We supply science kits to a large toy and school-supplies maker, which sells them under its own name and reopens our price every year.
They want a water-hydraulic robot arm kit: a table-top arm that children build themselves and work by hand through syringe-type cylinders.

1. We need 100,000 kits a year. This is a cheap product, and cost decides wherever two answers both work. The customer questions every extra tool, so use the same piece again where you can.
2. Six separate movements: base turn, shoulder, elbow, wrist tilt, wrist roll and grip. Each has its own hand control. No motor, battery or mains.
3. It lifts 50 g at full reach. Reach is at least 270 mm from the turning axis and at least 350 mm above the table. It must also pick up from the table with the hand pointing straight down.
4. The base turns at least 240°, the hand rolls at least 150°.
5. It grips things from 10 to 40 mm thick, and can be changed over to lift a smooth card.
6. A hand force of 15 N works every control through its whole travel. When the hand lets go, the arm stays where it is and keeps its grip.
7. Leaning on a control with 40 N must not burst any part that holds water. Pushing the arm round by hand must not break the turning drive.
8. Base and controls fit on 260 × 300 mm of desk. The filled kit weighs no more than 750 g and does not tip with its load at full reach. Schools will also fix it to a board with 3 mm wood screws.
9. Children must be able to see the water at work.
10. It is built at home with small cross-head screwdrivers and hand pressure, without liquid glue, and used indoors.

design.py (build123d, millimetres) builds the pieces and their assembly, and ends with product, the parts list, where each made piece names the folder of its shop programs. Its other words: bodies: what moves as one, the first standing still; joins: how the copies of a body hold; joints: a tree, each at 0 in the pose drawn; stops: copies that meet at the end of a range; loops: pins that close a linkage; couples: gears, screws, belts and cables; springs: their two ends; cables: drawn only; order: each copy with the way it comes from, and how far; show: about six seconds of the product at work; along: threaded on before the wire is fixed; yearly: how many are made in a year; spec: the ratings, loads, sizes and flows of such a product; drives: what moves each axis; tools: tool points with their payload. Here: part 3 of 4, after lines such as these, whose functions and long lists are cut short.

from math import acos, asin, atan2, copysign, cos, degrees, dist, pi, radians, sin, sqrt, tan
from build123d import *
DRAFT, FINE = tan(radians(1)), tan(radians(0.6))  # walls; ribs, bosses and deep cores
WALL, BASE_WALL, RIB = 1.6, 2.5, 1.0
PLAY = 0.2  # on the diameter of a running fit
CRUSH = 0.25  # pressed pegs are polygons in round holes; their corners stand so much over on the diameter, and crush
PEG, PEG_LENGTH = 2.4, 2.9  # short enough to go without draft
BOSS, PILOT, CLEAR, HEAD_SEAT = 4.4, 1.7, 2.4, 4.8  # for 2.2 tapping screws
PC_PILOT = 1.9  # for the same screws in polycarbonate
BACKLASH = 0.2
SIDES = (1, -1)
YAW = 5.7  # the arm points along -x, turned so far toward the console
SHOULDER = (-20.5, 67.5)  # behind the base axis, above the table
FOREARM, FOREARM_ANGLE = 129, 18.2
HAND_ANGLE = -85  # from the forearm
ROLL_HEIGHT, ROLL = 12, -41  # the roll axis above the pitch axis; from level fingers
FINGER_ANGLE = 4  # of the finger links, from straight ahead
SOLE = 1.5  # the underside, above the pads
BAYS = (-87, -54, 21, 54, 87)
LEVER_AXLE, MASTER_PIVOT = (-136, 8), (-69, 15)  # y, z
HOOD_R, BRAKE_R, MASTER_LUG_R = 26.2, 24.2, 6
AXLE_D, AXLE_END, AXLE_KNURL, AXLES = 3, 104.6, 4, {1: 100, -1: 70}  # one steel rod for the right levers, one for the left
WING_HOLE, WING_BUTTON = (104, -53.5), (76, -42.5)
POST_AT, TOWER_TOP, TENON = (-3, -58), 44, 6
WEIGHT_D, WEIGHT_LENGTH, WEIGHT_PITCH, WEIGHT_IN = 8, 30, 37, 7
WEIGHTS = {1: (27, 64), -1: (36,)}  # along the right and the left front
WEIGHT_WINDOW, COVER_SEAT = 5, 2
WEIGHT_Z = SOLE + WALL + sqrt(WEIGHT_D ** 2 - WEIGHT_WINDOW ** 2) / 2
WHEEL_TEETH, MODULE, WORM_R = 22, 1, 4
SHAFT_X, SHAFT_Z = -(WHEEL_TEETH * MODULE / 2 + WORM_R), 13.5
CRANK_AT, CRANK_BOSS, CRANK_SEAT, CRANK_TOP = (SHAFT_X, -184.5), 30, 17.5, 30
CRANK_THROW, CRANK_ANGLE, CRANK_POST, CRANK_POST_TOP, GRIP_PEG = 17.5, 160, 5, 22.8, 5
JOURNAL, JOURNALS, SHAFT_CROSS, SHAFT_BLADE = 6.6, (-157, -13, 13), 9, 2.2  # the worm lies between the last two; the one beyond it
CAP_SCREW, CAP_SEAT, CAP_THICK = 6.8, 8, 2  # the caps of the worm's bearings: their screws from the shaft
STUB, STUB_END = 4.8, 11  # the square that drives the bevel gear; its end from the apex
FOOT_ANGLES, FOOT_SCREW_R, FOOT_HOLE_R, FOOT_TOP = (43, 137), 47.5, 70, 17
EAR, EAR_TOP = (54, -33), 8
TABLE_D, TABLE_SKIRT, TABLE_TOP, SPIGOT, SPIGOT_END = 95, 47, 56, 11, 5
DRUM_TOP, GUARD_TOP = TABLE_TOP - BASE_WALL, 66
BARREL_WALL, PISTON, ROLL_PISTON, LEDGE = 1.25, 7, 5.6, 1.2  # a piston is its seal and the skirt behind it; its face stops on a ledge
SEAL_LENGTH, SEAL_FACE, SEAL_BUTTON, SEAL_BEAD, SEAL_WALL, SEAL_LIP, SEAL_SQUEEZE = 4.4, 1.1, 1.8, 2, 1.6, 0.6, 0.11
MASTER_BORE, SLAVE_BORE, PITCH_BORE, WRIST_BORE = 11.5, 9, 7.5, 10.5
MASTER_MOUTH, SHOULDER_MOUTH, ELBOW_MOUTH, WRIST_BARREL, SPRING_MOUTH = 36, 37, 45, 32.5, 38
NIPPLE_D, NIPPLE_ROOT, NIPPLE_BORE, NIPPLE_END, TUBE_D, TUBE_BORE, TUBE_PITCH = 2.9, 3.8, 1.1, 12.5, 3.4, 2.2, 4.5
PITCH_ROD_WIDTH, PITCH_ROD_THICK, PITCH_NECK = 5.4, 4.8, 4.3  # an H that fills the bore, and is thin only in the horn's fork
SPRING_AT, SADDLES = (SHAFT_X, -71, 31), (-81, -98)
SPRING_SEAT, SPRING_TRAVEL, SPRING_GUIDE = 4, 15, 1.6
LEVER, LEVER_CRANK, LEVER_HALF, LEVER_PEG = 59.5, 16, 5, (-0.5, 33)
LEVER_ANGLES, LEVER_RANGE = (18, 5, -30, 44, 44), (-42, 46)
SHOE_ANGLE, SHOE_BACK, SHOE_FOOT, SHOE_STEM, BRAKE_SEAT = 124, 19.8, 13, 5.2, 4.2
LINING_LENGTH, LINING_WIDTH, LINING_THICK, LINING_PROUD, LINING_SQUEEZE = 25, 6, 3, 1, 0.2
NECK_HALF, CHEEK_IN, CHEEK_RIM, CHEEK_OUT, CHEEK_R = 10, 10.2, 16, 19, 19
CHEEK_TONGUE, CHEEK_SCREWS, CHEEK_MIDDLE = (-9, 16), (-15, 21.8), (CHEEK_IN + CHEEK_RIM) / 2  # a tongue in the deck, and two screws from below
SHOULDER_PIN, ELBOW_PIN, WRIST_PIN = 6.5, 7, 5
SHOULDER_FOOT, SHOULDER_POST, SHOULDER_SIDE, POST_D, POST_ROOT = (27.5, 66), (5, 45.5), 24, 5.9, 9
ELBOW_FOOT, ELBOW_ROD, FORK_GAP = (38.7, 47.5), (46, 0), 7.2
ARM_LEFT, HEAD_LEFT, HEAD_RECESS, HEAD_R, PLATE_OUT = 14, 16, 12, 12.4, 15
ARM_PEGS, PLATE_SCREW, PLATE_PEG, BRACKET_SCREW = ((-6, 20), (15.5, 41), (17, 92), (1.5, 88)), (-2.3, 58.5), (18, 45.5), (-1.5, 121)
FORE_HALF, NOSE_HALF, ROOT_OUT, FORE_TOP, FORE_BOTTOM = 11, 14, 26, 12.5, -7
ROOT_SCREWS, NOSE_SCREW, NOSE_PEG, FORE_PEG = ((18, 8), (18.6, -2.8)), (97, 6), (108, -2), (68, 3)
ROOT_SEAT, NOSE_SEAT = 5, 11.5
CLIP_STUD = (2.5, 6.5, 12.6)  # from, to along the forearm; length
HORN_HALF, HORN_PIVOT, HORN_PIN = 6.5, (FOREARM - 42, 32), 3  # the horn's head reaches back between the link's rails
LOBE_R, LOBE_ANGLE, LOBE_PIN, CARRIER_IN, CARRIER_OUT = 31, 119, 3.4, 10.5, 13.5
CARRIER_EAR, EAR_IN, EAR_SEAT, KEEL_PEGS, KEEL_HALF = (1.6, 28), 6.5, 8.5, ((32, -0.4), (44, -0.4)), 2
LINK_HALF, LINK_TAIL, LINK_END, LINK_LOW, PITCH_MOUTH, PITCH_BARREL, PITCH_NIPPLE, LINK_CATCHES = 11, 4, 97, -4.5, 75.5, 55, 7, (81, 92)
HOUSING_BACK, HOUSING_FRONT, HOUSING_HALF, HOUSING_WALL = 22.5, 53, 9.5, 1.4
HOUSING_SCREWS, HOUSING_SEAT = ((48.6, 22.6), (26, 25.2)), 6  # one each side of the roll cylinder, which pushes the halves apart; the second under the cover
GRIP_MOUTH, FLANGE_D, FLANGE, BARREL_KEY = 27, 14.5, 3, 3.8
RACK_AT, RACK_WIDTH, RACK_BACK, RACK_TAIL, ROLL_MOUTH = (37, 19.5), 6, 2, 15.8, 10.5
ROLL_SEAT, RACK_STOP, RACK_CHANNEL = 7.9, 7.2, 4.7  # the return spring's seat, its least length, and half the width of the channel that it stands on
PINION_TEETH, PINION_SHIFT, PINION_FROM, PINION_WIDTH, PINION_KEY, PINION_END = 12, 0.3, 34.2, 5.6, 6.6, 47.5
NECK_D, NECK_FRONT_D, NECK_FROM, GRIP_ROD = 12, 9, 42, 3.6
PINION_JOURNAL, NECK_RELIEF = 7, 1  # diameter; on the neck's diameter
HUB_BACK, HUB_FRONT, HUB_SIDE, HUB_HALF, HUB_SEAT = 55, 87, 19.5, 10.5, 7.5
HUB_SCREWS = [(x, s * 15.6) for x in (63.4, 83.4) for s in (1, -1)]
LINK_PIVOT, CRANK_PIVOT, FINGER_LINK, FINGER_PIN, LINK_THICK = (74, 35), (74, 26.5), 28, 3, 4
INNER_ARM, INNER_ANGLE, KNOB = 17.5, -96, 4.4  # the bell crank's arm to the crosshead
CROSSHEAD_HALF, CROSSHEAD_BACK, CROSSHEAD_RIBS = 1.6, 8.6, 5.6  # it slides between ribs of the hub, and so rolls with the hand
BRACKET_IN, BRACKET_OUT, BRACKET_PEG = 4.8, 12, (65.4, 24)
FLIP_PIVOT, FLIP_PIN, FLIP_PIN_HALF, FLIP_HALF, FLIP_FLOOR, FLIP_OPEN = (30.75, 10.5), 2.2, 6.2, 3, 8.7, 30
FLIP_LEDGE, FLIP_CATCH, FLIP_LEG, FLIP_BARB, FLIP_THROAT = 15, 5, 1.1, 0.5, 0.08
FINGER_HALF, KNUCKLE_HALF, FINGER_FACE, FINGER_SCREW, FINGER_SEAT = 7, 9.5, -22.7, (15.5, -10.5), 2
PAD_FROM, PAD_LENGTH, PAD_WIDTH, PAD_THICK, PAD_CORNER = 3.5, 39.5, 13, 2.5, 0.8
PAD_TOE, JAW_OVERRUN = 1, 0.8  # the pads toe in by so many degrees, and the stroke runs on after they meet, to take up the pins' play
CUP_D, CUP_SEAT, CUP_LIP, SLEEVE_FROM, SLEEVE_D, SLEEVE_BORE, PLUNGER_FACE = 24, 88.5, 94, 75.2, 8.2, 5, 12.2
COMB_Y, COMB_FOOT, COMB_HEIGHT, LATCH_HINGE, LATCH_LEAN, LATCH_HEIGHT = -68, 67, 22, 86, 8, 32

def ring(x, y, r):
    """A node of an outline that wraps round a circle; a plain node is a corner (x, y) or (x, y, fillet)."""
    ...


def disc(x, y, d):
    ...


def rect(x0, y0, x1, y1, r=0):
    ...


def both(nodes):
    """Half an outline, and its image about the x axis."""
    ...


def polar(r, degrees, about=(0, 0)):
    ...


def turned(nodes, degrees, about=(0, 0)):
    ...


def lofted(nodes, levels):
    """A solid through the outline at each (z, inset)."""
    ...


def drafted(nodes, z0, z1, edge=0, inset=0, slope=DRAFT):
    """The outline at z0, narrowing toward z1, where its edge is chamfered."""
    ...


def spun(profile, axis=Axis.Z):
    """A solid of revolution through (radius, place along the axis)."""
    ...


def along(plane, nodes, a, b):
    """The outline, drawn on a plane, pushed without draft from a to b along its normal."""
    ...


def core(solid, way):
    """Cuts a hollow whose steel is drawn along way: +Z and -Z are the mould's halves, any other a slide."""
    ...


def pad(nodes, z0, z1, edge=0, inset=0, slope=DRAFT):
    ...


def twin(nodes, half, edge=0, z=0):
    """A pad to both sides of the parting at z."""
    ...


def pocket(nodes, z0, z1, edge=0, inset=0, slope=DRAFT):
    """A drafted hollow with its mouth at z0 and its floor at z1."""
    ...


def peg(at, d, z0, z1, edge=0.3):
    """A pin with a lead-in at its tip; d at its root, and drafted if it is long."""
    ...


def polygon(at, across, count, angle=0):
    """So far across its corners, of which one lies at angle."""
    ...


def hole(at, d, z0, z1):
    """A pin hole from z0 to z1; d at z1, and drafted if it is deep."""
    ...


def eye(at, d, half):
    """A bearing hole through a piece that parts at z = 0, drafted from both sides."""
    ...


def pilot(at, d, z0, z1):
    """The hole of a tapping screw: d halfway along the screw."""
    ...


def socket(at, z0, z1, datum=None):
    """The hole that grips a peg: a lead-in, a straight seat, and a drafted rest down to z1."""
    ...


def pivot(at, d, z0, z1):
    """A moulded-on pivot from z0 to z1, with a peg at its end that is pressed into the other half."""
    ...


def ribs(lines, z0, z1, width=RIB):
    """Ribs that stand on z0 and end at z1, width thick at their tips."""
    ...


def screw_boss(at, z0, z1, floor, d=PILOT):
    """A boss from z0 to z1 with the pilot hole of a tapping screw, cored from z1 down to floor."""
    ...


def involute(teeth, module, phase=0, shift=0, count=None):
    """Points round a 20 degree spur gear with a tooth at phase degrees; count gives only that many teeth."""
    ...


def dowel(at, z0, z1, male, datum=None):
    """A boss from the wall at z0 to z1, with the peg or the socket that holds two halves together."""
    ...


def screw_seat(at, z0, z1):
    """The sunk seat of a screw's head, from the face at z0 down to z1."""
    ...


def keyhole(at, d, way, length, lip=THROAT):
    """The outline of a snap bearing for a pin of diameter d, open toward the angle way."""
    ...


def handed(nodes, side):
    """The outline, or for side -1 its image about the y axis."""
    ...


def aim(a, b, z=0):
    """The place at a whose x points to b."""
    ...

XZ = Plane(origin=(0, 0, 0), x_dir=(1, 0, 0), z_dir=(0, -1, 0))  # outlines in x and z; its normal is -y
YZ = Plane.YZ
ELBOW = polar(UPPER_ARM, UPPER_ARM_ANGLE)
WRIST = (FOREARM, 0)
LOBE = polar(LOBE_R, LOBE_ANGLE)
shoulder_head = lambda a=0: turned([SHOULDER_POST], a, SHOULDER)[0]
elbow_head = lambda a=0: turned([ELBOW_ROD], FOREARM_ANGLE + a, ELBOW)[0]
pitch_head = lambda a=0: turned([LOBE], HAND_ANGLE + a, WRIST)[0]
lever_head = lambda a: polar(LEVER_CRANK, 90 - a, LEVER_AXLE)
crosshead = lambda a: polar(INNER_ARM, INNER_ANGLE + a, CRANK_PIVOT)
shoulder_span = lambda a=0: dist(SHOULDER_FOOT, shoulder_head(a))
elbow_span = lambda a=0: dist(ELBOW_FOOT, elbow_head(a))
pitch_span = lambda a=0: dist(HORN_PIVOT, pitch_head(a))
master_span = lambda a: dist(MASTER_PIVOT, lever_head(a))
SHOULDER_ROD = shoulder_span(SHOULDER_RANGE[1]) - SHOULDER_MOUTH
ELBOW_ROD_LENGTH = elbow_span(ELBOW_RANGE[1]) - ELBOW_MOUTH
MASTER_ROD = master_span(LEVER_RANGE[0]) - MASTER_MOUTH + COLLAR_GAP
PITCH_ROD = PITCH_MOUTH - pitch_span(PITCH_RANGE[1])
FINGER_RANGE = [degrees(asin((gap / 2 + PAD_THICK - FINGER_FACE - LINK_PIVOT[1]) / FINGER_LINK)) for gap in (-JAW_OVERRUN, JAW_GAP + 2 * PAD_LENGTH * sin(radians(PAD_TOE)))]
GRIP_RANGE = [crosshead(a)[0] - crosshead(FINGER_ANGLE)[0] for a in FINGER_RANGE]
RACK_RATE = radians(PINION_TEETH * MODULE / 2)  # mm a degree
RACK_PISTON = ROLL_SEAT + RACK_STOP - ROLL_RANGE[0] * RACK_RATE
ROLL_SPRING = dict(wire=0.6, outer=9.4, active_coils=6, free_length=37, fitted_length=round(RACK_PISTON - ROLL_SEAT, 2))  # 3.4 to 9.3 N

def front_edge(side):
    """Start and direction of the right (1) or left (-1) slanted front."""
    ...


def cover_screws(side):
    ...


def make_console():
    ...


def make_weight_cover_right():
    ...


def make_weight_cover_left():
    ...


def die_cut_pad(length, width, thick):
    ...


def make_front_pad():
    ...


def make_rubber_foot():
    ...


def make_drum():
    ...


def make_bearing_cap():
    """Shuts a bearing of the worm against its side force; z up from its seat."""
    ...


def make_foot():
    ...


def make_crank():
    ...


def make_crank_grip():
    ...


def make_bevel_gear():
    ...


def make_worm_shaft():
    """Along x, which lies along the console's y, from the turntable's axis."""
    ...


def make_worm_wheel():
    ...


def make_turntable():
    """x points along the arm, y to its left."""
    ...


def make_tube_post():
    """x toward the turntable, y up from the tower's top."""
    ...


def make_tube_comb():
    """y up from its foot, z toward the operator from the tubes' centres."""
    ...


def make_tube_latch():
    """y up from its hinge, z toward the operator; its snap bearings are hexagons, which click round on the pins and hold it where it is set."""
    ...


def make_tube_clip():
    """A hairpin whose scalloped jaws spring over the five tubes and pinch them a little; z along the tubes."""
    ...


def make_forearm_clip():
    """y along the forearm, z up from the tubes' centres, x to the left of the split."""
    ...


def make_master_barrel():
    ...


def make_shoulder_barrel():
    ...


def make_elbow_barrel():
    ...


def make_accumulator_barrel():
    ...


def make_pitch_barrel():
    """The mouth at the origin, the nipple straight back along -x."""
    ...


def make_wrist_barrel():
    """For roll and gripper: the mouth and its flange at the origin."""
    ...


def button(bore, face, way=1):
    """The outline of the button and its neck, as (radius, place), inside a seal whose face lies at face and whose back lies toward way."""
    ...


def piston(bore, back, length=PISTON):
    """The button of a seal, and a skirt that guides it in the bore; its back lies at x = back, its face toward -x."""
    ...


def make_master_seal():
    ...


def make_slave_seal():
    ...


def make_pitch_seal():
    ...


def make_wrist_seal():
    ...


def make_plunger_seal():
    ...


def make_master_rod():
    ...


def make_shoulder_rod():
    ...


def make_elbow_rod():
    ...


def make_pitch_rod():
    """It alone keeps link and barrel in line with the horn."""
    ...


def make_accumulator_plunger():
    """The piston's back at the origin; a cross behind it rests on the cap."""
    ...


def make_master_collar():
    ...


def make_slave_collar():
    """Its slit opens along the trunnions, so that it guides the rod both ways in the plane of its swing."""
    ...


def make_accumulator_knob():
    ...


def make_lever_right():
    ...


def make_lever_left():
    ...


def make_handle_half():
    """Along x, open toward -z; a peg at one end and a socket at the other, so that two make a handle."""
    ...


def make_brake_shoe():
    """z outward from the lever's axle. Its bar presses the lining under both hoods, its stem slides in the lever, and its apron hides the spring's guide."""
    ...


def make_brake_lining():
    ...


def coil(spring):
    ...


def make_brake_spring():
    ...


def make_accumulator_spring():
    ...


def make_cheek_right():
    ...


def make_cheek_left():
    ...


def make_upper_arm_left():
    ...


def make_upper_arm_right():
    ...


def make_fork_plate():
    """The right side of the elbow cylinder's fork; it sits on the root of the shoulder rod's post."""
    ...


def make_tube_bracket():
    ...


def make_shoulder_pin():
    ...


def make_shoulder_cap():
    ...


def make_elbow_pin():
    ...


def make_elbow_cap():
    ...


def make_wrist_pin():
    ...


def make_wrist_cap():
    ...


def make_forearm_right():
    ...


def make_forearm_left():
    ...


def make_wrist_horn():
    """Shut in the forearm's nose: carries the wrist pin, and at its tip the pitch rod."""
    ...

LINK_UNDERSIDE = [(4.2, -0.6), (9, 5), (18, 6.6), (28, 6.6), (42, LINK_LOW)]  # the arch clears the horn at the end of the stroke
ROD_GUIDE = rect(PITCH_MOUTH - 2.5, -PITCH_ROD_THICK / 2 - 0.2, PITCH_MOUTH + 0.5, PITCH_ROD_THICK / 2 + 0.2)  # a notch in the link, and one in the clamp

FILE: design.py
def make_pitch_link():
    """From the pin on the carrier back along x to the barrel's cradle; z up."""
    plan = both([(19, 5), (25, LINK_HALF, 3), (LINK_END, LINK_HALF)])
    rails = [*LINK_UNDERSIDE[2:], (LINK_END, LINK_LOW), (LINK_END, 4.2), (46, 4.2, 6), (27.5, 14.2, 6), (18, 13.2)]
    tail = [ring(0, 0, 4), *LINK_UNDERSIDE[:3], (22, LINK_UNDERSIDE[2][1]), (22, 13.4), (9, 11.4, 10)]
    r = PITCH_BORE / 2 + BARREL_WALL
    with BuildPart() as link:
        add(drafted(plan, LINK_LOW, 15) & along(XZ, rails, -15, 15))
        add(drafted(rect(-6, -LINK_TAIL, 24, LINK_TAIL), LINK_LOW, 14, slope=FINE) & along(XZ, tail, -15, 15))
        pad(rect(PITCH_MOUTH - 1.6, -8.4, LINK_END, 8.4), LINK_LOW, -8.2, 1)
        core(drafted(both([(20.6, 4.4), (25.8, LINK_HALF - WALL, 2), (PITCH_MOUTH - 1.6, LINK_HALF - WALL)]), LINK_LOW, 14) & along(XZ, [(18, -5), (80, -5), (80, 2.4), (45.6, 2.6, 7), (27.3, 12.6, 4.5), (18, 11.6)], -15, 15), "-Z")
        core(drafted(rect(5, 1.5 - LINK_TAIL, 22, LINK_TAIL - 1.5), LINK_LOW, 14) & along(XZ, [(4, -5), (23, -5), (23, 11.8), (9.6, 9.7, 8), (4, 3.8)], -15, 15), "-Z")
        pocket(rect(39, -7.6, PITCH_MOUTH - 1.8, 7.6, 1), 14, 0)
        pocket(rect(PITCH_MOUTH - 3, WALL - LINK_HALF, LINK_END + 1, LINK_HALF - WALL), 5, 0)
        pocket(rect(PITCH_MOUTH, -7.1, PITCH_MOUTH + 1.6, 7.1), 0, -6.7, inset=-0.06, slope=FINE)
        pocket(rect(PITCH_MOUTH + 3, -6.6, LINK_END - 1.6, 6.6), 0, -6.7, 0.6)
        core(along(YZ, disc(0, 0, 2 * r + 0.1), PITCH_MOUTH + 1, LINK_END + 1), "+Z")
        pocket(ROD_GUIDE, 0, -(PITCH_ROD_WIDTH + PLAY) / 2)
        core(drafted([ring(20.5, 0, 1.8), ring(25, 0, 1.8)], 15, 12).cut(along(XZ, [(17, 0), (28, 0), (28, 13.8), (17, 12.7)], -5, 5)), "+Z")  # the oval on the arch
        core(along(XZ, disc(0, 0, LOBE_PIN + PLAY), -5, 5), "+Y")
        for side in SIDES:
            pocket(rect(PITCH_MOUTH - 3.2, side * (LINK_HALF - 0.5), PITCH_MOUTH - 2.4, side * (LINK_HALF + 1)), 5, LINK_LOW, slope=FINE)  # the seam before the cradle
            for x in LINK_CATCHES:
                core(along(XZ, rect(x - 1.4, 0.2, x + 1.4, 2.3), -side * (LINK_HALF - 2), -side * (LINK_HALF + 1)), "+Y" if side > 0 else "-Y")
    return link.part


def make_barrel_clamp():
    """Snaps into the pitch link over the barrel's flange."""
    plan, r = rect(PITCH_MOUTH - 1.6, WALL + 0.2 - LINK_HALF, LINK_END, LINK_HALF - WALL - 0.2), PITCH_BORE / 2 + BARREL_WALL
    inner = LINK_HALF - WALL - 0.2
    with BuildPart() as clamp:
        pad(plan, 1.6, 8.6, 2.2)
        pad(plan, 1.6, 0)
        pocket(rect(PITCH_MOUTH, -7.1, PITCH_MOUTH + 1.6, 7.1), 0, 6.6, inset=-0.06, slope=FINE)
        pocket(rect(PITCH_MOUTH + 3, 1.4 - inner, LINK_END - 1.6, inner - 1.4), 0, 7.2, 1.4)
        core(along(YZ, disc(0, 0, 2 * r + 0.1), PITCH_MOUTH + 1, LINK_END + 1), "-Z")
        pocket(ROD_GUIDE, 0, (PITCH_ROD_WIDTH + PLAY) / 2)
        for side in SIDES:
            for x in LINK_CATCHES:
                add(along(YZ, handed([(inner - 0.5, 0.3), (inner, 0.3), (inner + 0.6, 1.6), (inner + 0.6, 2.2), (inner - 0.5, 2.2)], side), x - 1.2, x + 1.2))
    return clamp.part


# ---------------------------------------------------------------- wrist: x along the hand from the pitch axis
def carrier(side):
    notch = [(-2.5, 16), (-8, 15, 3), (-8, 8.5, 3), (4, 7)] if side < 0 else [(-3, 16), (4, 7)]  # the left one lets the gripper's nipple out
    plate = [ring(0, 0, 7), (9, -7.6), (14, -2), (14, 2.9), (9, 2.9), *notch[::-1], (-2.5, 21), ring(*CARRIER_EAR, 3.7), (-7, 29.5), ring(*LOBE, 6), (-15, 8, 6)]
    beam = [(6.5, -3), (10, -8), (41, -7), (52, -3.4), (52, 2.9), (6.5, 2.9)]
    with BuildPart() as half:
        pad(plate, side * CARRIER_IN, side * CARRIER_OUT, 1)
        pad(beam[:4] + ([(52, 2.9), (47, 9), (3, 9)] if side > 0 else beam[4:]), side * CARRIER_IN, side * CARRIER_OUT, 2.2, 0.01)
        pad(beam, side * CARRIER_IN, 0)
        pocket(beam, 0, side * (CARRIER_OUT - WALL - 0.2), 1.2, WALL)
        pocket(rect(27.8, -3.2, 48.2, 4), 0, side * KEEL_HALF)
        for at in KEEL_PEGS:
            pad(disc(*at, PEG + 2.1), side * (CARRIER_OUT - 1), side * KEEL_HALF, slope=FINE)
            if side < 0:
                pivot(at, PEG + 0.4, -KEEL_HALF, KEEL_HALF)
            else:
                socket(at, KEEL_HALF, CARRIER_OUT - 2)
        pad(disc(0, 0, WRIST_PIN + 3.6), side * CARRIER_IN, side * (HORN_HALF + 0.15))
        hole((0, 0), WRIST_PIN + PLAY, side * CARRIER_OUT, side * HORN_HALF)
        pad(disc(*LOBE, LOBE_PIN + 2.2), side * CARRIER_IN, side * (LINK_TAIL + 0.15))
        if side < 0:
            pivot(LOBE, LOBE_PIN, -LINK_TAIL - 0.15, LINK_TAIL + 0.15)
            pocket(disc(*LOBE, 2.2), -CARRIER_OUT, -LINK_TAIL - 1.6)
        else:
            socket(LOBE, LINK_TAIL + 0.15, CARRIER_OUT - WALL)
            pocket(disc(-7, 22.5, 4.6), CARRIER_OUT, CARRIER_IN)
        pad(disc(*CARRIER_EAR, 7.2), side * CARRIER_IN, side * EAR_IN)
        pocket(disc(*CARRIER_EAR, HEAD_SEAT - 0.2), side * CARRIER_OUT, side * EAR_SEAT)
        hole(CARRIER_EAR, CLEAR, side * EAR_SEAT, side * EAR_IN)
    return half.part


def make_carrier_right():
    return carrier(1)


def make_carrier_left():
    return carrier(-1)


COVER_RIM = [(5.6, 24), (22, 23), (27, 26.7), (47, 26.7)]


def make_wrist_cover():
    """x along the hand, z up."""
    plan = both([(5.6, 12), (9, 15.5), (21, 15.5), (27, 12.5), (47, 10, 2)])
    crown = lambda w: along(XZ, [(0, 20), (50, 20), (50, 26.4 - w), (41, 30 - w), (27, 32 - w), (13, 33.4 - w), (0, 27.5 - w)], -20, 20)
    with BuildPart() as cover:
        add(lofted(plan, [(23, 0), (28, 0.1), (34, 4.6)]) & crown(0) & along(XZ, [(0, 24.3), *COVER_RIM, (50, 26.7), (50, 40), (0, 40)], -20, 20))
        add(drafted(rect(7, -4.7, 45, 4.7), 27, 35) & crown(-0.5))  # its spine
        core(lofted(plan, [(22, WALL - 0.1), (27.4, WALL), (33.4, 4.5 + WALL)]) & crown(WALL), "-Z")
        add(along(XZ, [ring(*CARRIER_EAR, 2.3), (6.6, CARRIER_EAR[1] - 2.3), (6.6, CARRIER_EAR[1] + 2.2)], -EAR_IN, EAR_IN))
        pocket(rect(26, -3.4, 33, 3.4), 35, 27.5)
        pocket(rect(35, -3.4, 42, 3.4), 35, 27.2)
        pocket(rect(21, -3.4, 27, 3.4), 35, 31.6)
        pocket(rect(RACK_AT[0] - 5.1, -13, RACK_AT[0] + 5.1, -6), 26, 28.2)  # clears the roll barrel's socket
        for side in SIDES:
            core(along(XZ, disc(*CARRIER_EAR, PILOT), -side * 0.6, -side * (EAR_IN + 0.5)), "+Y" if side > 0 else "-Y")
    return cover.part


def wrist_housing(side):
    shell = [(HOUSING_BACK, 3), (HOUSING_FRONT, 3), (HOUSING_FRONT, 24.6), (51, 26.6), (29.5, 26.6), (27.5, 28.6), (24.5, 28.6), (HOUSING_BACK, 26.6)]
    inner, way = HOUSING_HALF - HOUSING_WALL, "-Z" if side > 0 else "+Z"
    ledge, notch = ROLL_MOUTH + FLANGE + 0.1, (BARREL_KEY + PLAY) / 2
    seat = lambda d, x0, x1: core(along(YZ, disc(ROLL_HEIGHT, 0, d), x0, x1), way)
    with BuildPart() as half:
        pad(shell, 0, side * HOUSING_HALF, 0.8)
        pad(rect(28, -3, 48, 3.5), 0, side * KEEL_HALF)
        if side > 0:
            pad(disc(*RACK_AT, FLANGE_D + 2.8), 0, ledge + HOUSING_WALL, slope=FINE)
        pocket(shell, 0, side * inner, 0.3, HOUSING_WALL)
        ribs([((GRIP_MOUTH + 0.85, 3.8), (GRIP_MOUTH + 0.85, RACK_AT[1] if side > 0 else 22.4))], side * (inner + 0.4), 0, 1.5)  # stops the gripper's piston, and carries the pinion
        ribs([((45.2, 3.8), (45.2, 19.8))], side * (inner + 0.4), 0, 1.3)
        seat(WRIST_BORE + 2 * BARREL_WALL + 0.1, HOUSING_BACK - 1, HOUSING_BACK + 2)
        seat(PINION_JOURNAL + PLAY, GRIP_MOUTH - 1, GRIP_MOUTH + 2)
        seat(NECK_D + NECK_RELIEF, 43, 47)
        seat(NECK_FRONT_D + PLAY, HOUSING_FRONT - 2, HOUSING_FRONT + 1)
        for at in KEEL_PEGS:
            hole(at, PEG + 0.7, side * KEEL_HALF, 0)
        if side > 0:  # the roll barrel comes through from inside, its nipple by the slot that then takes its key; its flange bears under the ledge
            pad(disc(*RACK_AT, FLANGE_D + 2.6), inner, ledge + HOUSING_WALL, slope=FINE)
            hole(RACK_AT, FLANGE_D + 0.15, 0, ledge)
            hole(RACK_AT, WRIST_BORE + 2 * BARREL_WALL + 0.15, ledge, ledge + HOUSING_WALL)
            pocket(rect(RACK_AT[0] - NIPPLE_END - 0.2, RACK_AT[1] - notch, RACK_AT[0], RACK_AT[1] + notch), 0, ledge + HOUSING_WALL, inset=-FINE * (ledge + HOUSING_WALL), slope=FINE)
            for at in HOUSING_SCREWS:
                pad(disc(*at, HEAD_SEAT + 1.6), inner + 0.2, HOUSING_SEAT - HOUSING_WALL)
                pocket(disc(*at, HEAD_SEAT - 0.3), HOUSING_HALF + 0.6, HOUSING_SEAT)
                hole(at, CLEAR, HOUSING_SEAT, HOUSING_SEAT - HOUSING_WALL)
                hole(at, BOSS + 0.2, 0, HOUSING_SEAT - HOUSING_WALL)
        else:  # the notch of the gripper barrel's key; the rack's channel, whose end carries the spring and stops the rack; a rib that holds the roll barrel up
            pocket(rect(HOUSING_BACK - 1, ROLL_HEIGHT - notch - 0.1, HOUSING_BACK + 2, ROLL_HEIGHT + notch + 0.1), 0, -FLANGE_D / 2 - 0.1)
            slot, behind = RACK_WIDTH / 2 + 0.35, RACK_BACK + 0.2
            channel = [(RACK_CHANNEL, -2.1), (RACK_CHANNEL, 4.4, 1.5), (-RACK_CHANNEL, 4.4, 1.5), (-RACK_CHANNEL, -2.1), (-slot, -2.1), (-slot, behind), (slot, behind), (slot, -2.1)]
            pad(turned(channel, 0, RACK_AT), -inner - 0.4, ROLL_SEAT, inset=-FINE * (inner + ROLL_SEAT), slope=FINE)
            ribs([((RACK_AT[0], RACK_AT[1] + 4), (RACK_AT[0], 26.3))], -inner - 0.4, ROLL_SEAT, 1.4)
            ribs([((RACK_AT[0], RACK_AT[1] + RACK_CHANNEL + 0.3), (RACK_AT[0], 26.1))], ROLL_SEAT, ROLL_MOUTH, 1.3)
            pocket(rect(RACK_AT[0] - RACK_WIDTH / 2 - 0.2, ROLL_HEIGHT + 5, RACK_AT[0] + RACK_WIDTH / 2 + 0.2, RACK_AT[1] + RACK_BACK + 0.15), -HOUSING_HALF, -inner)
            for at in HOUSING_SCREWS:
                screw_boss(at, -inner - 0.4, HOUSING_SEAT - HOUSING_WALL, -6, PC_PILOT)
    return half.part


def make_wrist_housing_right():
    return wrist_housing(1)


def make_wrist_housing_left():
    return wrist_housing(-1)


def make_roll_rack():
    """Along x from the pinion's centre, the teeth toward -y; the piston is moulded on."""
    line = ROLL_HEIGHT + (PINION_TEETH / 2 + PINION_SHIFT) * MODULE - RACK_AT[1]
    tip, root, lean = line - MODULE, line + 1.25 * MODULE, tan(radians(20))
    half = lambda y: pi * MODULE / 4 + BACKLASH / 4 - (y - line) * lean
    gaps = [-ROLL * RACK_RATE + k * pi * MODULE for k in range(-4, 4)]
    teeth = [(x + s * half(y), y) for x in gaps for s, y in ((-1, tip), (-1, root), (1, root), (1, tip))]
    with BuildPart() as rack:
        add(along(Plane.XY, [(-RACK_PISTON - 0.5, tip), *teeth, (RACK_TAIL, tip), (RACK_TAIL, RACK_BACK), (-RACK_PISTON - 0.5, RACK_BACK)], -RACK_WIDTH / 2, RACK_WIDTH / 2))
        twin(rect(-RACK_PISTON - 0.5, RACK_BACK - 0.5, RACK_STOP - RACK_PISTON, RACK_BACK + 1.6), 1.2)  # meets the channel before the spring is solid
        piston(WRIST_BORE, -RACK_PISTON, ROLL_PISTON)
    return rack.part


def make_roll_spring():
    return coil(ROLL_SPRING)


def make_roll_pinion():
    """Along z; slit on its toothless side, so that it goes onto the gripper's rod."""
    teeth = involute(PINION_TEETH, MODULE, -120, PINION_SHIFT, 9)
    key, mouth = PINION_KEY / 2, GRIP_MOUTH - PINION_FROM
    with BuildPart() as pinion:
        add(along(Plane.XY, teeth + [polar(5.05, 150), polar(5.05, 210)], 0, PINION_WIDTH))
        pad(disc(0, 0, 8.6), 0, mouth + 1.9)
        peg((0, 0), PINION_JOURNAL, mouth + 1.9, mouth + 0.1)
        pad(disc(0, 0, 9.6), PINION_WIDTH, NECK_FROM - 0.1 - PINION_FROM)
        pad(rect(-key, -key, key, key, 0.5), NECK_FROM - 0.5 - PINION_FROM, PINION_END - PINION_FROM, 0.3, slope=FINE)
        pocket([ring(0, 0, GRIP_ROD / 2 + 0.3), (-8, GRIP_ROD / 2 + 0.3), (-8, -GRIP_ROD / 2 - 0.3)], mouth, PINION_END + 0.2 - PINION_FROM, slope=FINE)
    return pinion.part

# ---------------------------------------------------------------- gripper: x along the hand, y toward a finger
def gripper_hub(side):
    shell = both([(HUB_BACK, 8.5), (59.5, HUB_SIDE), (HUB_FRONT - 1, HUB_SIDE), (HUB_FRONT, 12)])
    back = crosshead(FINGER_RANGE[0])[0] - CROSSHEAD_BACK
    room = both([(back, 7.6), (60.6, HUB_SIDE - 1.4), (HUB_FRONT - 2.4, HUB_SIDE - 1.4), (HUB_FRONT - 1.4, 12)])
    way = "-Z" if side > 0 else "+Z"
    half, neck, land, x = along(Plane.XY, rect(30, -30, 100, 30), 0, side * 20), NECK_D / 2, NECK_FRONT_D / 2, LINK_PIVOT[0]
    with BuildPart() as hub:
        pad(shell, 0, side * HUB_HALF, 1.2)
        add(spun([(0, NECK_FROM), (neck, NECK_FROM), (neck, 46.1), (neck + 1.2, 46.2), (neck + 1.2, 51.25), (land, 51.35), (land, HOUSING_FRONT + 0.15), (neck + 2, HOUSING_FRONT + 0.3), (neck + 2, HUB_BACK + 1), (0, HUB_BACK + 1)], Axis.X) & half)
        for s in SIDES:
            pad(rect(68, s * (HUB_SIDE - 2.5), 80, s * (HUB_SIDE + 3.3)), 0, side * (HUB_HALF - 0.3), 0.6)
            pad(rect(58, s * 2.6, HUB_FRONT - 2, s * 3.9), side * (HUB_HALF - 1), side * BRACKET_OUT)
        add([drafted(disc(*at, HEAD_SEAT + 2.7), 0, side * (HUB_HALF + 0.4), 0.3) for at in HUB_SCREWS])  # the round corners about the screws
        pocket(room, 0, side * (HUB_HALF - 1.4), 0.6)
        pocket(rect(NECK_FROM - 1, -PINION_KEY / 2 - 0.05, PINION_END + 0.3, PINION_KEY / 2 + 0.05), 0, side * PINION_KEY / 2)  # the halves close on the pinion's square
        core(along(YZ, disc(0, 0, 8.8), PINION_END + 0.1, 49.8), way)
        core(along(YZ, disc(0, 0, NECK_FRONT_D - 3), 49, 54.6), way)
        core(along(YZ, disc(0, 0, GRIP_ROD + PLAY), 54, 58.5), way)
        core(along(YZ, disc(0, 0, SLEEVE_D + 0.1), HUB_FRONT - 3, HUB_FRONT + 1), way)
        for s in SIDES:
            pocket([(u, s * (HUB_SIDE + v)) for u, v in ((66.4, -4.5), (80.4, -4.5), (80.4, -1.8), (88, -1.8), (88, 4.5), (66.4, 4.5))], 0, side * BRACKET_IN)
            pocket(rect(69.4, s * (HUB_SIDE - 4.5), 78.6, s * (HUB_SIDE + 1.9)), 0, side * (HUB_HALF - 1.7))
            ribs([((back - 0.3, s * CROSSHEAD_RIBS), (HUB_FRONT - 1, s * CROSSHEAD_RIBS))], side * (HUB_HALF - 1.2), side * (CROSSHEAD_HALF + 0.15), 1.3)
            pad(rect(x - FLIP_HALF - 0.5, s * (FLIP_LEDGE - 0.1), x + FLIP_HALF + 0.5, s * (FLIP_LEDGE + 1.4)), side * (HUB_HALF - 1), side * FLIP_CATCH)
            pocket(rect(x - FLIP_HALF - 0.3, s * (FLIP_LEDGE - 2.9), x + FLIP_HALF + 0.3, s * (FLIP_LEDGE + 0.05)), side * HUB_HALF, side * (HUB_HALF - 1.8))
        for at in HUB_SCREWS:
            if side > 0:
                screw_seat(at, HUB_HALF, HUB_SEAT)
                hole(at, BOSS + 0.1, 0, HUB_SEAT - 1.4)
            else:
                pad(disc(*at, BOSS + 0.4), 1 - HUB_HALF, 0, slope=FINE)
                pad(disc(*at, BOSS), 0, HUB_SEAT - 1.4, slope=FINE)
                pilot(at, PC_PILOT, HUB_SEAT - 1.4, -6)
    return hub.part


def make_gripper_hub_top():
    return gripper_hub(1)


def make_gripper_hub_bottom():
    return gripper_hub(-1)


def make_gripper_rod():
    """Piston, crosshead with a slot for each bell crank, and the plunger of the suction cup, in one."""
    x, slot, back = crosshead(FINGER_ANGLE)[0], (KNOB + PLAY) / 2, GRIP_MOUTH - GRIP_RANGE[1]
    tip, floor = crosshead(FINGER_ANGLE)[1] + 2.8, crosshead(FINGER_ANGLE)[1] - 2.6
    head = both([(x - CROSSHEAD_BACK, 6.5), (x - slot - 1.4, 8), (x - slot - 1.4, tip), (x - slot, tip), (x - slot, floor), (x + slot, floor), (x + slot, tip), (x + slot + 1.4, tip), (x + slot + 1.4, 4.7), (x - 6.8, 4.4)])
    with BuildPart() as rod:
        add(spun([*button(SLEEVE_BORE, x + PLUNGER_FACE, -1), (GRIP_ROD / 2, x + PLUNGER_FACE - SEAL_LENGTH), (GRIP_ROD / 2, back - 0.5), (0, back - 0.5)], Axis.X))
        twin(head, CROSSHEAD_HALF)
        piston(WRIST_BORE, back)
    return rod.part


def make_cup_holder():
    """Along x: the plunger's sleeve, two lugs behind the hub's front wall, and the dish behind the cup."""
    r, bore, rim, end = SLEEVE_D / 2, SLEEVE_BORE / 2, CUP_SEAT + 2, CUP_SEAT + 3.5
    with BuildPart() as holder:
        add(spun([(0, SLEEVE_FROM), (r - 0.15, SLEEVE_FROM + 0.1), (r, SLEEVE_FROM + 0.6), (r, HUB_FRONT + 0.05), (11.2, HUB_FRONT + 0.3), (12, rim - 0.9), (12, rim), (r, rim), (r, end), (0, end)], Axis.X))
        add([along(Plane.XY, rect(HUB_FRONT - 3, side * (r - 0.4), HUB_FRONT - 1.6, side * (r + 1.9)), -1.5, 1.5) for side in SIDES])
        core(spun([(0, SLEEVE_FROM), (bore + 0.3, SLEEVE_FROM), (bore, SLEEVE_FROM + 0.5), (0, SLEEVE_FROM + 0.5)], Axis.X), "-X")
        core(spun([(0, SLEEVE_FROM + 0.5), (bore, SLEEVE_FROM + 0.5), (bore, end - 0.8), (bore + 0.3, end), (r, end), (r, CUP_SEAT), (10.2, CUP_SEAT), (10.8, rim), (10.8, end + 1), (0, end + 1)], Axis.X), "+X")
    return holder.part


def make_suction_cup():
    r = SLEEVE_D / 2 - 0.5  # stretched over the holder's stub
    with BuildPart() as cup:
        add(spun([(r, CUP_SEAT), (7, CUP_SEAT), (7.2, CUP_SEAT + 1.6), (CUP_D / 2, CUP_LIP - 0.9), (CUP_D / 2, CUP_LIP), (CUP_D / 2 - 0.6, CUP_LIP), (6, 91.9), (r, 91.9)]))
    return cup.part


def finger_bracket(side):
    near, notch, x, y = HUB_SIDE + 0.1, HUB_SIDE + 3.4, LINK_PIVOT[0], FLIP_PIVOT[0]
    block = [(60.5, near), (67.9, near), (67.9, notch), (80.1, notch), (80.1, near), (86, near), (86, 39.5, 7), (68.5, 40.5, 6)]
    with BuildPart() as half:
        pad(block, side * BRACKET_IN, side * BRACKET_OUT, 1.2)
        pocket(block, side * BRACKET_IN, side * (BRACKET_OUT - 1.4), 0.5, 1.3)
        # the latch's channel, and the snap bearings of its cross pin
        pad([(x - FLIP_HALF - 1.5, notch + 0.8), (x + FLIP_HALF + 1.5, notch + 0.8), (x + FLIP_HALF + 1.5, y + 8.3), (x - FLIP_HALF - 1.5, y + 8.3, 2)], side * (BRACKET_OUT - 1.2), side * (FLIP_FLOOR - 1.3))
        pad(rect(x - FLIP_PIN_HALF - 1.3, y - 2.5, x + FLIP_PIN_HALF + 1.3, y + 2.5), side * (BRACKET_OUT - 1.2), side * (FLIP_FLOOR - 0.6))
        pocket(rect(x - FLIP_HALF - 0.2, notch - 1, x + FLIP_HALF + 0.2, y + 6.4), side * BRACKET_OUT, side * FLIP_FLOOR)
        core(along(YZ, keyhole((y, side * FLIP_PIVOT[1]), FLIP_PIN, side * 90, 1.8, FLIP_THROAT), x - FLIP_PIN_HALF - 0.2, x + FLIP_PIN_HALF + 0.2), "+Z" if side > 0 else "-Z")
        for at in (LINK_PIVOT, CRANK_PIVOT):
            pad(disc(*at, FINGER_PIN + 2.2), side * (FLIP_FLOOR - 1), side * (LINK_THICK + 0.15))
            if side > 0:
                pivot(at, FINGER_PIN, LINK_THICK + 0.15, -LINK_THICK - 0.15)
                pocket(disc(*at, 2), FLIP_FLOOR, LINK_THICK + 1.6)
            else:
                socket(at, -LINK_THICK - 0.15, 1.3 - FLIP_FLOOR)
        dowel(BRACKET_PEG, side * (BRACKET_OUT - 1), 0, side > 0)
    return half.part


def make_finger_bracket_top():
    return finger_bracket(1)


def make_finger_bracket_bottom():
    return finger_bracket(-1)


def make_finger_latch():
    """In its profile, x toward the finger and y up, about its cross pin; the tail meets the channel's floor when it is open."""
    y, z = FLIP_PIVOT
    face, under, top, catch = FLIP_LEDGE - 0.15 - y, HUB_HALF + 0.2 - z, 2.8, FLIP_CATCH - z
    leg = [(face - FLIP_LEG, under, 0.4), (face - FLIP_LEG, catch - 1.3), (face - 0.2, catch - 1.3), (face + FLIP_BARB, catch - 0.3), (face, catch), (face, under)]
    tail = turned([(5.2, FLIP_FLOOR - z)], FLIP_OPEN)[0]
    profile = [(face - 5.4, top, 0.8), (face - 5.4, under + 1), (face - 3, under), *leg, (-3, under), ring(0, 0, 1.5), tail, (tail[0], top, 0.8)]
    with BuildPart() as latch:
        twin(profile, FLIP_HALF, 0.3)
        for side in SIDES:
            peg((0, 0), FLIP_PIN + 0.06, side * FLIP_HALF, side * FLIP_PIN_HALF)
    return latch.part


def make_bell_crank():
    knob = polar(INNER_ARM, INNER_ANGLE)
    with BuildPart() as crank:
        twin([ring(0, 0, 3.2), ring(FINGER_LINK, 0, 3.1)], LINK_THICK, 0.3)
        twin(turned(both([(1, 2.2), (7, 1.9), (12, 1.2), (INNER_ARM, 1.2)]), INNER_ANGLE), 3.4)
        twin(disc(*knob, KNOB), 3.4)
        for side in SIDES:
            pocket([(4, -1.7), (FINGER_LINK - 5.5, -1.7), (FINGER_LINK - 3.8, 0), (FINGER_LINK - 5.5, 1.7), (4, 1.7)], side * (LINK_THICK + 0.2), side * 0.8)
        for x in (0, FINGER_LINK):
            eye((x, 0), FINGER_PIN + PLAY - 0.05, LINK_THICK)
    return crank.part


def make_finger_link():
    with BuildPart() as link:
        twin([ring(0, 0, 3.3), ring(FINGER_LINK, 0, 3.2)], LINK_THICK, 0.3)
        for side in SIDES:
            for window in (rect(3.6, -2, 14.6, 2), disc(18.4, 0, 4.4), rect(22, -2, 24.8, 2)):
                pocket(window, side * (LINK_THICK + 0.2), 0)
        for x in (0, FINGER_LINK):
            eye((x, 0), FINGER_PIN + PLAY - 0.05, LINK_THICK)
    return link.part


def finger(side):
    """About the outer link's pin; the pad's face toward -y."""
    inner_pin, back = (0, CRANK_PIVOT[1] - LINK_PIVOT[1]), FINGER_FACE + 1.5
    blade = [(1, 0), (6, -1.5), (16, -7.4), (41, -13), (43.5, -16), *(polar(run, -PAD_TOE, (PAD_FROM, FINGER_FACE)) for run in (PAD_LENGTH + 0.5, -0.5)), (-3.6, -15)]
    knuckle = [ring(0, 0, 5.3), (-4.3, -5.5), (-4.3, -15), (3, FINGER_FACE + 0.2), (11.5, FINGER_FACE + 0.2), (4.2, -15), (4.2, -5.5)]
    with BuildPart() as half:
        pad(blade, 0, side * FINGER_HALF, 0.5)
        pad(knuckle, 0, side * KNUCKLE_HALF, 0.9)
        pocket(knuckle, 0, side * (KNUCKLE_HALF - 1.4), 0.4, 1.4)
        pocket([(-8, 8), (-8, -17.6), (-3, -14.4), (3.9, -12.4), (3.9, -0.6), (8, 0), (8, 8)], 0, side * (LINK_THICK + 0.25))  # room for both links
        for window in ([(5.6, -4), (12, -8), (11.6, -11), (5.6, -14)], [(6.8, -15.4), (12.4, -12.6), (14.6, -14.2), (15.6, back), (12.8, back)], [(16.2, -14.2), (19, -11.2), (25, -12.4), (25, -17), (22, back), (17.2, back)]):
            pocket(window, side * (FINGER_HALF + 0.2), 0)
        for cell in ([(26.4, -8), (32.6, -8), (32.6, back), (23.8, back), (26.4, -17.4)], [(33.8, -9), (42, -9), (42, -15.8), (33.8, -15.8)]):  # the ladder on its back
            pocket(cell, 0, side * (FINGER_HALF - 1.4))
        pocket(rect(33.8, back, 42, -17), 0, side * (FINGER_HALF - 1.4))
        for at in ((0, 0), inner_pin):
            pad(disc(*at, FINGER_PIN + 1.4), side * (KNUCKLE_HALF - 1), side * (LINK_THICK + 0.15))
            if side > 0:
                pivot(at, FINGER_PIN, LINK_THICK + 0.15, -LINK_THICK - 0.15)
            else:
                socket(at, -LINK_THICK - 0.15, 1.4 - KNUCKLE_HALF)
        if side > 0:
            pocket(disc(*FINGER_SCREW, HEAD_SEAT - 0.4), FINGER_HALF + 0.2, FINGER_SEAT)
            hole(FINGER_SCREW, CLEAR, FINGER_SEAT, 0)
        else:
            pilot(FINGER_SCREW, PILOT, 0, -FINGER_HALF)
    return half.part


def make_finger_top():
    return finger(1)


def make_finger_bottom():
    return finger(-1)


def make_finger_pad():
    return die_cut_pad(PAD_LENGTH, PAD_WIDTH, PAD_THICK)


# ---------------------------------------------------------------- bought parts
def tapping_screw(d, length):
    """Pan head, cross recess, thread-forming."""
    head, high = {2.2: (4.2, 1.83), 2.9: (5.5, 2.41)}[d]
    with BuildPart() as screw:
        add(spun([(0, -length), (0.1 * d, -length), (d / 2, 0.8 * d - length), (d / 2, 0), (head / 2, 0), (head / 2, 0.58 * high), (head / 3, high), (0, high)]))
        with Locations((0, 0, high)):
            Box(0.55 * head, 0.5, high, mode=Mode.SUBTRACT)
            Box(0.5, 0.55 * head, high, mode=Mode.SUBTRACT)
    return screw.part


def washer(bore, d, thick):
    with BuildPart() as body:
        add(spun([(bore / 2, 0), (d / 2, 0), (d / 2, thick), (bore / 2, thick)]))
    return body.part


def steel_pin(d, length):
    r, chamfer = d / 2, d / 10
    with BuildPart() as pin:
        add(spun([(0, 0), (r - chamfer, 0), (r, chamfer), (r, length - chamfer), (r - chamfer, length), (0, length)]))
    return pin.part


def knurled_axle(length):
    """A toy axle, with a straight knurl at the end that lies at the origin."""
    with BuildPart() as axle:
        add(steel_pin(AXLE_D, length))
        add(along(Plane.XY, polygon((0, 0), AXLE_D + 0.05 + CRUSH, 8), 0.3, AXLE_KNURL))
    return axle.part


# ---------------------------------------------------------------- places
Z_TO_X, X_TO_Z, OVER = Rot(0, 90, 0), Rot(0, -90, 0), Rot(180, 0, 0)
WORLD = Location()
TABLE = Rot(0, 0, 180 + YAW)
ARM = Rot(0, 0, YAW) * Plane((0, 0, 0), x_dir=(-1, 0, 0), z_dir=(0, 1, 0)).location
UPPER = ARM * Pos(*SHOULDER)
FORE = UPPER * Location((*ELBOW, 0), FOREARM_ANGLE)
HAND = FORE * Location((*WRIST, 0), HAND_ANGLE)
HUB = HAND * Pos(0, ROLL_HEIGHT) * Rot(90 + ROLL, 0, 0)
UNITS = [HUB, HUB * OVER]
FINGERS = [unit * Pos(*polar(FINGER_LINK, FINGER_ANGLE, LINK_PIVOT)) for unit in UNITS]
PADS = [place * Location((PAD_FROM, FINGER_FACE, 0), -PAD_TOE) for place in FINGERS]
FLIPS = [unit * Pos(LINK_PIVOT[0], 0) * turn * Plane((0, *FLIP_PIVOT), x_dir=(0, 1, 0), z_dir=(1, 0, 0)).location for unit in UNITS for turn in (WORLD, Rot(0, 180, 0))]
RACK = HAND * Plane((*RACK_AT, 0), x_dir=(0, 0, -1), z_dir=(1, 0, 0)).location
GRIP_BARREL = HAND * Pos(GRIP_MOUTH, ROLL_HEIGHT) * Rot(-90, 0, 0)
ROLL_BARREL = RACK * Pos(-ROLL_MOUTH, 0) * Rot(-90, 0, 0)
across = lambda x: Plane((x, 0, 0), x_dir=(0, 1, 0), z_dir=(1, 0, 0)).location
LEVERS = [across(x) * Location((*LEVER_AXLE, 0), -a) for x, a in zip(BAYS, LEVER_ANGLES)]
MASTERS = [across(x) * aim(MASTER_PIVOT, lever_head(a)) * OVER for x, a in zip(BAYS, LEVER_ANGLES)]
MASTER_RODS = [place * Pos(master_span(a), 0) for place, a in zip(MASTERS, LEVER_ANGLES)]
SHOULDER_CYLINDER = ARM * aim(SHOULDER_FOOT, shoulder_head(), SHOULDER_SIDE) * OVER
ELBOW_CYLINDER = UPPER * aim(ELBOW_FOOT, elbow_head())
LINK = FORE * aim(pitch_head(), HORN_PIVOT) * Rot(90, 0, 0)
SHOULDER_ROD_AT = SHOULDER_CYLINDER * Pos(shoulder_span(), 0) * OVER
ELBOW_ROD_AT = ELBOW_CYLINDER * Pos(elbow_span(), 0)
PITCH_ROD_AT = LINK * Pos(pitch_span(), 0) * Rot(0, 0, 180) * Rot(90, 0, 0)
PITCH_BARREL_AT = LINK * Pos(PITCH_MOUTH, 0) * Rot(0, 0, 180)
ACCUMULATOR = across(SPRING_AT[0]) * Location((*SPRING_AT[1:], 0), 180) * OVER
PLUNGER = ACCUMULATOR * Pos(SPRING_MOUTH - SPRING_GUIDE, 0)
APEX = Pos(*CRANK_AT, SHAFT_Z)
BEVEL, BEARING_CAPS = APEX * Rot(-90, 0, 0), [Pos(SHAFT_X, y, CAP_SEAT) for y in JOURNALS[1:]]
SHOES = [place * Rot(0, 0, SHOE_ANGLE) * across(0) for place in LEVERS]
COVERS = {side: Location((*front_edge(side)[0], SOLE), front_edge(side)[1]) for side in SIDES}
WEIGHT_PLACES = [COVERS[side] * Pos(t, side * WEIGHT_IN) for side in SIDES for t in WEIGHTS[side]]
FEET = [Rot(0, 0, angle) for angle in FOOT_ANGLES]
COMB = Plane((POST_AT[0], COMB_Y - 2, COMB_FOOT), x_dir=(1, 0, 0), z_dir=(0, -1, 0)).location
LATCH = COMB * Pos(0, LATCH_HINGE - COMB_FOOT, -1.4) * Rot(LATCH_LEAN, 0, 0)
CLIPS = [Plane(centre, x_dir=row, z_dir=Vector(row).cross(Vector(run))).location for centre, row, run in (((9, -78, 143), (19, 10, -14), (6, 0, 8)), ((56, -56, 170), (2, 16, -21), (8, 5, 4)))]
FORE_CLIP = FORE * Plane(((CLIP_STUD[0] + CLIP_STUD[1]) / 2, FORE_TOP + 3.2, 0), x_dir=(0, 0, -1), z_dir=(0, 1, 0)).location
seal_on = lambda rod, back, length=PISTON: rod * Pos(back - length + SEAL_LENGTH, 0) * X_TO_Z
collar_on = lambda cylinder, mouth: cylinder * Pos(mouth, 0) * Z_TO_X
SCREWS = [
    *(foot * Pos(FOOT_SCREW_R, 0, FOOT_TOP - WALL) * OVER for foot in FEET),
    UPPER * Pos(*PLATE_SCREW, NECK_HALF + 2), UPPER * Pos(*BRACKET_SCREW, 3.4),
    *(FORE * Pos(*at, -ROOT_SEAT) * OVER for at in ROOT_SCREWS), FORE * Pos(*NOSE_SCREW, -NOSE_SEAT) * OVER,
    HAND * Pos(*HOUSING_SCREWS[0], HOUSING_SEAT), *(HUB * Pos(*at, HUB_SEAT) for at in HUB_SCREWS), Pos(*CRANK_AT, CRANK_POST_TOP + 0.5), BEVEL * Pos(0, 0, STUB_END - WALL) * OVER,
    HAND * Pos(*HOUSING_SCREWS[1], HOUSING_SEAT), *(TABLE * Pos(SHOULDER[0] + u, side * CHEEK_MIDDLE, DRUM_TOP) * OVER for side in SIDES for u in CHEEK_SCREWS)]
SHORT_SCREWS = [
    HAND * Pos(*CARRIER_EAR, EAR_SEAT), HAND * Pos(*CARRIER_EAR, -EAR_SEAT) * OVER, *(place * Pos(*FINGER_SCREW, FINGER_SEAT) for place in FINGERS),
    *(cap * Pos(side * CAP_SCREW, 0, -CAP_THICK) * OVER for cap in BEARING_CAPS for side in SIDES),
    *(COVERS[side] * Pos(t, side * WEIGHT_IN, COVER_SEAT) * OVER for side in SIDES for t in cover_screws(side))]
BASE_SCREWS = [*(Pos(side * EAR[0], EAR[1], EAR_TOP - 2) * OVER for side in SIDES), Pos(0, 0, SPIGOT_END - 1) * OVER]

if __name__ == "__main__":
    lever_right, lever_left, handle_half, brake_shoe, brake_spring = make_lever_right(), make_lever_left(), make_handle_half(), make_brake_shoe(), make_brake_spring()
    master_barrel, master_rod, master_collar, slave_collar, wrist_barrel = make_master_barrel(), make_master_rod(), make_master_collar(), make_slave_collar(), make_wrist_barrel()
    master_seal, slave_seal, wrist_seal = make_master_seal(), make_slave_seal(), make_wrist_seal()
    bracket_top, bracket_bottom, finger_latch, bell_crank, finger_link = make_finger_bracket_top(), make_finger_bracket_bottom(), make_finger_latch(), make_bell_crank(), make_finger_link()
    finger_top, finger_bottom, finger_pad, brake_lining, bearing_cap = make_finger_top(), make_finger_bottom(), make_finger_pad(), make_brake_lining(), make_bearing_cap()
    foot, weight, front_pad, rubber_foot, tube_clip = make_foot(), steel_pin(WEIGHT_D, WEIGHT_LENGTH), make_front_pad(), make_rubber_foot(), make_tube_clip()
    screw, short_screw, base_screw = tapping_screw(2.2, 9.5), tapping_screw(2.2, 6.5), tapping_screw(2.9, 9.5)
    assembly = Compound(children=[
        WORLD * make_console(),  # Console-1
        *[place * Pos(-WEIGHT_LENGTH / 2, 0, WEIGHT_Z - SOLE) * Z_TO_X * weight for place in WEIGHT_PLACES],  # Weight
        COVERS[1] * make_weight_cover_right(),  # Right weight cover-1
        COVERS[-1] * make_weight_cover_left(),  # Left weight cover-1
        *[place * Pos(0, 0, -SOLE) * front_pad for place in WEIGHT_PLACES],  # Front pad
        WORLD * make_drum(),  # Drum-1
        *[place * foot for place in FEET],  # Outrigger
        *[place * rubber_foot for place in (*(f * Pos(FOOT_HOLE_R, 0) for f in FEET), *(Pos(side * WING_HOLE[0], WING_HOLE[1]) for side in SIDES))],  # Rubber foot
        APEX * Rot(0, 0, CRANK_ANGLE) * make_crank(),  # Crank-1
        Location((*polar(CRANK_THROW, CRANK_ANGLE, CRANK_AT), CRANK_TOP), CRANK_ANGLE) * make_crank_grip(),  # Crank grip-1
        Pos(*CRANK_AT, CRANK_POST_TOP) * washer(3.2, 7, 0.5),  # Washer-1
        BEVEL * make_bevel_gear(),  # Bevel gear-1
        Location((SHAFT_X, 0, SHAFT_Z), 90) * make_worm_shaft(),  # Worm shaft-1
        *[place * bearing_cap for place in BEARING_CAPS],  # Bearing cap
        TABLE * make_worm_wheel(),  # Worm wheel-1
        Pos(0, 0, SPIGOT_END - 1) * washer(4.3, 12, 1),  # Large washer-1
        TABLE * make_turntable(),  # Turntable-1
        across(POST_AT[0]) * Pos(POST_AT[1], TOWER_TOP) * make_tube_post(),  # Tube post-1
        COMB * make_tube_comb(),  # Tube comb-1
        LATCH * make_tube_latch(),  # Tube latch-1
        *[place * Rot(-90, 0, 0) * tube_clip for place in CLIPS],  # Tube clip
        Pos(AXLE_END, *LEVER_AXLE) * X_TO_Z * knurled_axle(AXLES[1]),  # Right axle-1
        Pos(-AXLE_END, *LEVER_AXLE) * Z_TO_X * knurled_axle(AXLES[-1]),  # Left axle-1
        *[place * lever_right for place in LEVERS],  # Right lever half
        *[place * lever_left for place in LEVERS],  # Left lever half
        *[place * Pos(0, LEVER) * turn * handle_half for place in LEVERS for turn in (Z_TO_X, X_TO_Z)],  # Handle half
        *[place * brake_shoe for place in SHOES],  # Brake shoe
        *[place * Location((0, 0, BRAKE_R - LINING_THICK), 90) * brake_lining for place in SHOES],  # Brake lining
        *[place * Pos(0, 0, BRAKE_SEAT) * brake_spring for place in SHOES],  # Brake spring
        *[place * master_barrel for place in MASTERS],  # Master barrel
        *[collar_on(place, MASTER_MOUTH) * master_collar for place in MASTERS],  # Master collar
        *[place * master_rod for place in MASTER_RODS],  # Master piston rod
        *[seal_on(place, -MASTER_ROD) * master_seal for place in MASTER_RODS],  # Master seal
        ACCUMULATOR * make_accumulator_barrel(),  # Accumulator barrel-1
        collar_on(ACCUMULATOR, SPRING_MOUTH) * make_accumulator_knob(),  # Accumulator cap-1
        PLUNGER * make_accumulator_plunger(),  # Accumulator piston-1
        ACCUMULATOR * Pos(SPRING_SEAT, 0) * Z_TO_X * make_accumulator_spring(),  # Accumulator spring-1
        UPPER * make_cheek_right(),  # Right cheek-1
        UPPER * make_cheek_left(),  # Left cheek-1
        UPPER * Pos(0, 0, 1.5 - CHEEK_OUT) * X_TO_Z * make_shoulder_pin(),  # Shoulder pin-1
        UPPER * Pos(0, 0, CHEEK_OUT - 1.3) * make_shoulder_cap(),  # Shoulder cap-1
        SHOULDER_CYLINDER * make_shoulder_barrel(),  # Shoulder barrel-1
        SHOULDER_ROD_AT * make_shoulder_rod(),  # Shoulder piston rod-1
        UPPER * make_upper_arm_left(),  # Left upper arm shell-1

        UPPER * make_upper_arm_right(),  # Right upper arm shell-1
        UPPER * make_fork_plate(),  # Fork plate-1
        UPPER * make_tube_bracket(),  # Tube bracket-1
        UPPER * Pos(*ELBOW, -HEAD_RECESS) * X_TO_Z * make_elbow_pin(),  # Elbow pin-1
        UPPER * Pos(*ELBOW, ROOT_OUT + 0.4) * make_elbow_cap(),  # Elbow cap-1
        ELBOW_CYLINDER * make_elbow_barrel(),  # Elbow barrel-1
        ELBOW_ROD_AT * make_elbow_rod(),  # Elbow piston rod-1
        *[place * Rot(0, 0, -90) * slave_collar for place in (collar_on(SHOULDER_CYLINDER, SHOULDER_MOUTH), collar_on(ELBOW_CYLINDER, ELBOW_MOUTH))],  # Slave collar
        *[place * slave_seal for place in (seal_on(SHOULDER_ROD_AT, -SHOULDER_ROD), seal_on(ELBOW_ROD_AT, -ELBOW_ROD_LENGTH), seal_on(PLUNGER, 0))],  # Slave seal
        FORE * make_forearm_right(),  # Right forearm shell-1
        FORE * make_forearm_left(),  # Left forearm shell-1
        FORE * make_wrist_horn(),  # Wrist horn-1
        FORE_CLIP * make_forearm_clip(),  # Forearm clip-1
        LINK * make_pitch_link(),  # Pitch link-1
        LINK * make_barrel_clamp(),  # Barrel clamp-1
        PITCH_BARREL_AT * make_pitch_barrel(),  # Pitch barrel-1
        PITCH_ROD_AT * make_pitch_rod(),  # Pitch piston rod-1
        seal_on(PITCH_ROD_AT, -PITCH_ROD) * make_pitch_seal(),  # Pitch seal-1
        HAND * make_carrier_right(),  # Right carrier-1
        HAND * make_carrier_left(),  # Left carrier-1
        HAND * Pos(0, 0, -CARRIER_OUT) * X_TO_Z * make_wrist_pin(),  # Wrist pin-1
        HAND * Pos(0, 0, CARRIER_OUT) * make_wrist_cap(),  # Wrist cap-1
        HAND * Rot(-90, 0, 0) * make_wrist_cover(),  # Wrist cover-1
        HAND * make_wrist_housing_right(),  # Right wrist housing-1
        HAND * make_wrist_housing_left(),  # Left wrist housing-1
        *[place * wrist_barrel for place in (GRIP_BARREL, ROLL_BARREL)],  # Wrist barrel
        RACK * make_roll_rack(),  # Roll rack-1
        HAND * Pos(*RACK_AT, ROLL_SEAT) * make_roll_spring(),  # Roll spring-1
        HUB * Pos(PINION_FROM, 0) * Z_TO_X * make_roll_pinion(),  # Roll pinion-1
        HUB * make_gripper_hub_top(),  # Top gripper hub-1
        HUB * make_gripper_hub_bottom(),  # Bottom gripper hub-1
        HUB * make_gripper_rod(),  # Gripper piston rod-1
        *[place * wrist_seal for place in (seal_on(HUB, GRIP_MOUTH - GRIP_RANGE[1]), seal_on(RACK, -RACK_PISTON, ROLL_PISTON))],  # Wrist seal
        HUB * Pos(crosshead(FINGER_ANGLE)[0] + PLUNGER_FACE - SEAL_LENGTH, 0) * Z_TO_X * make_plunger_seal(),  # Plunger seal-1
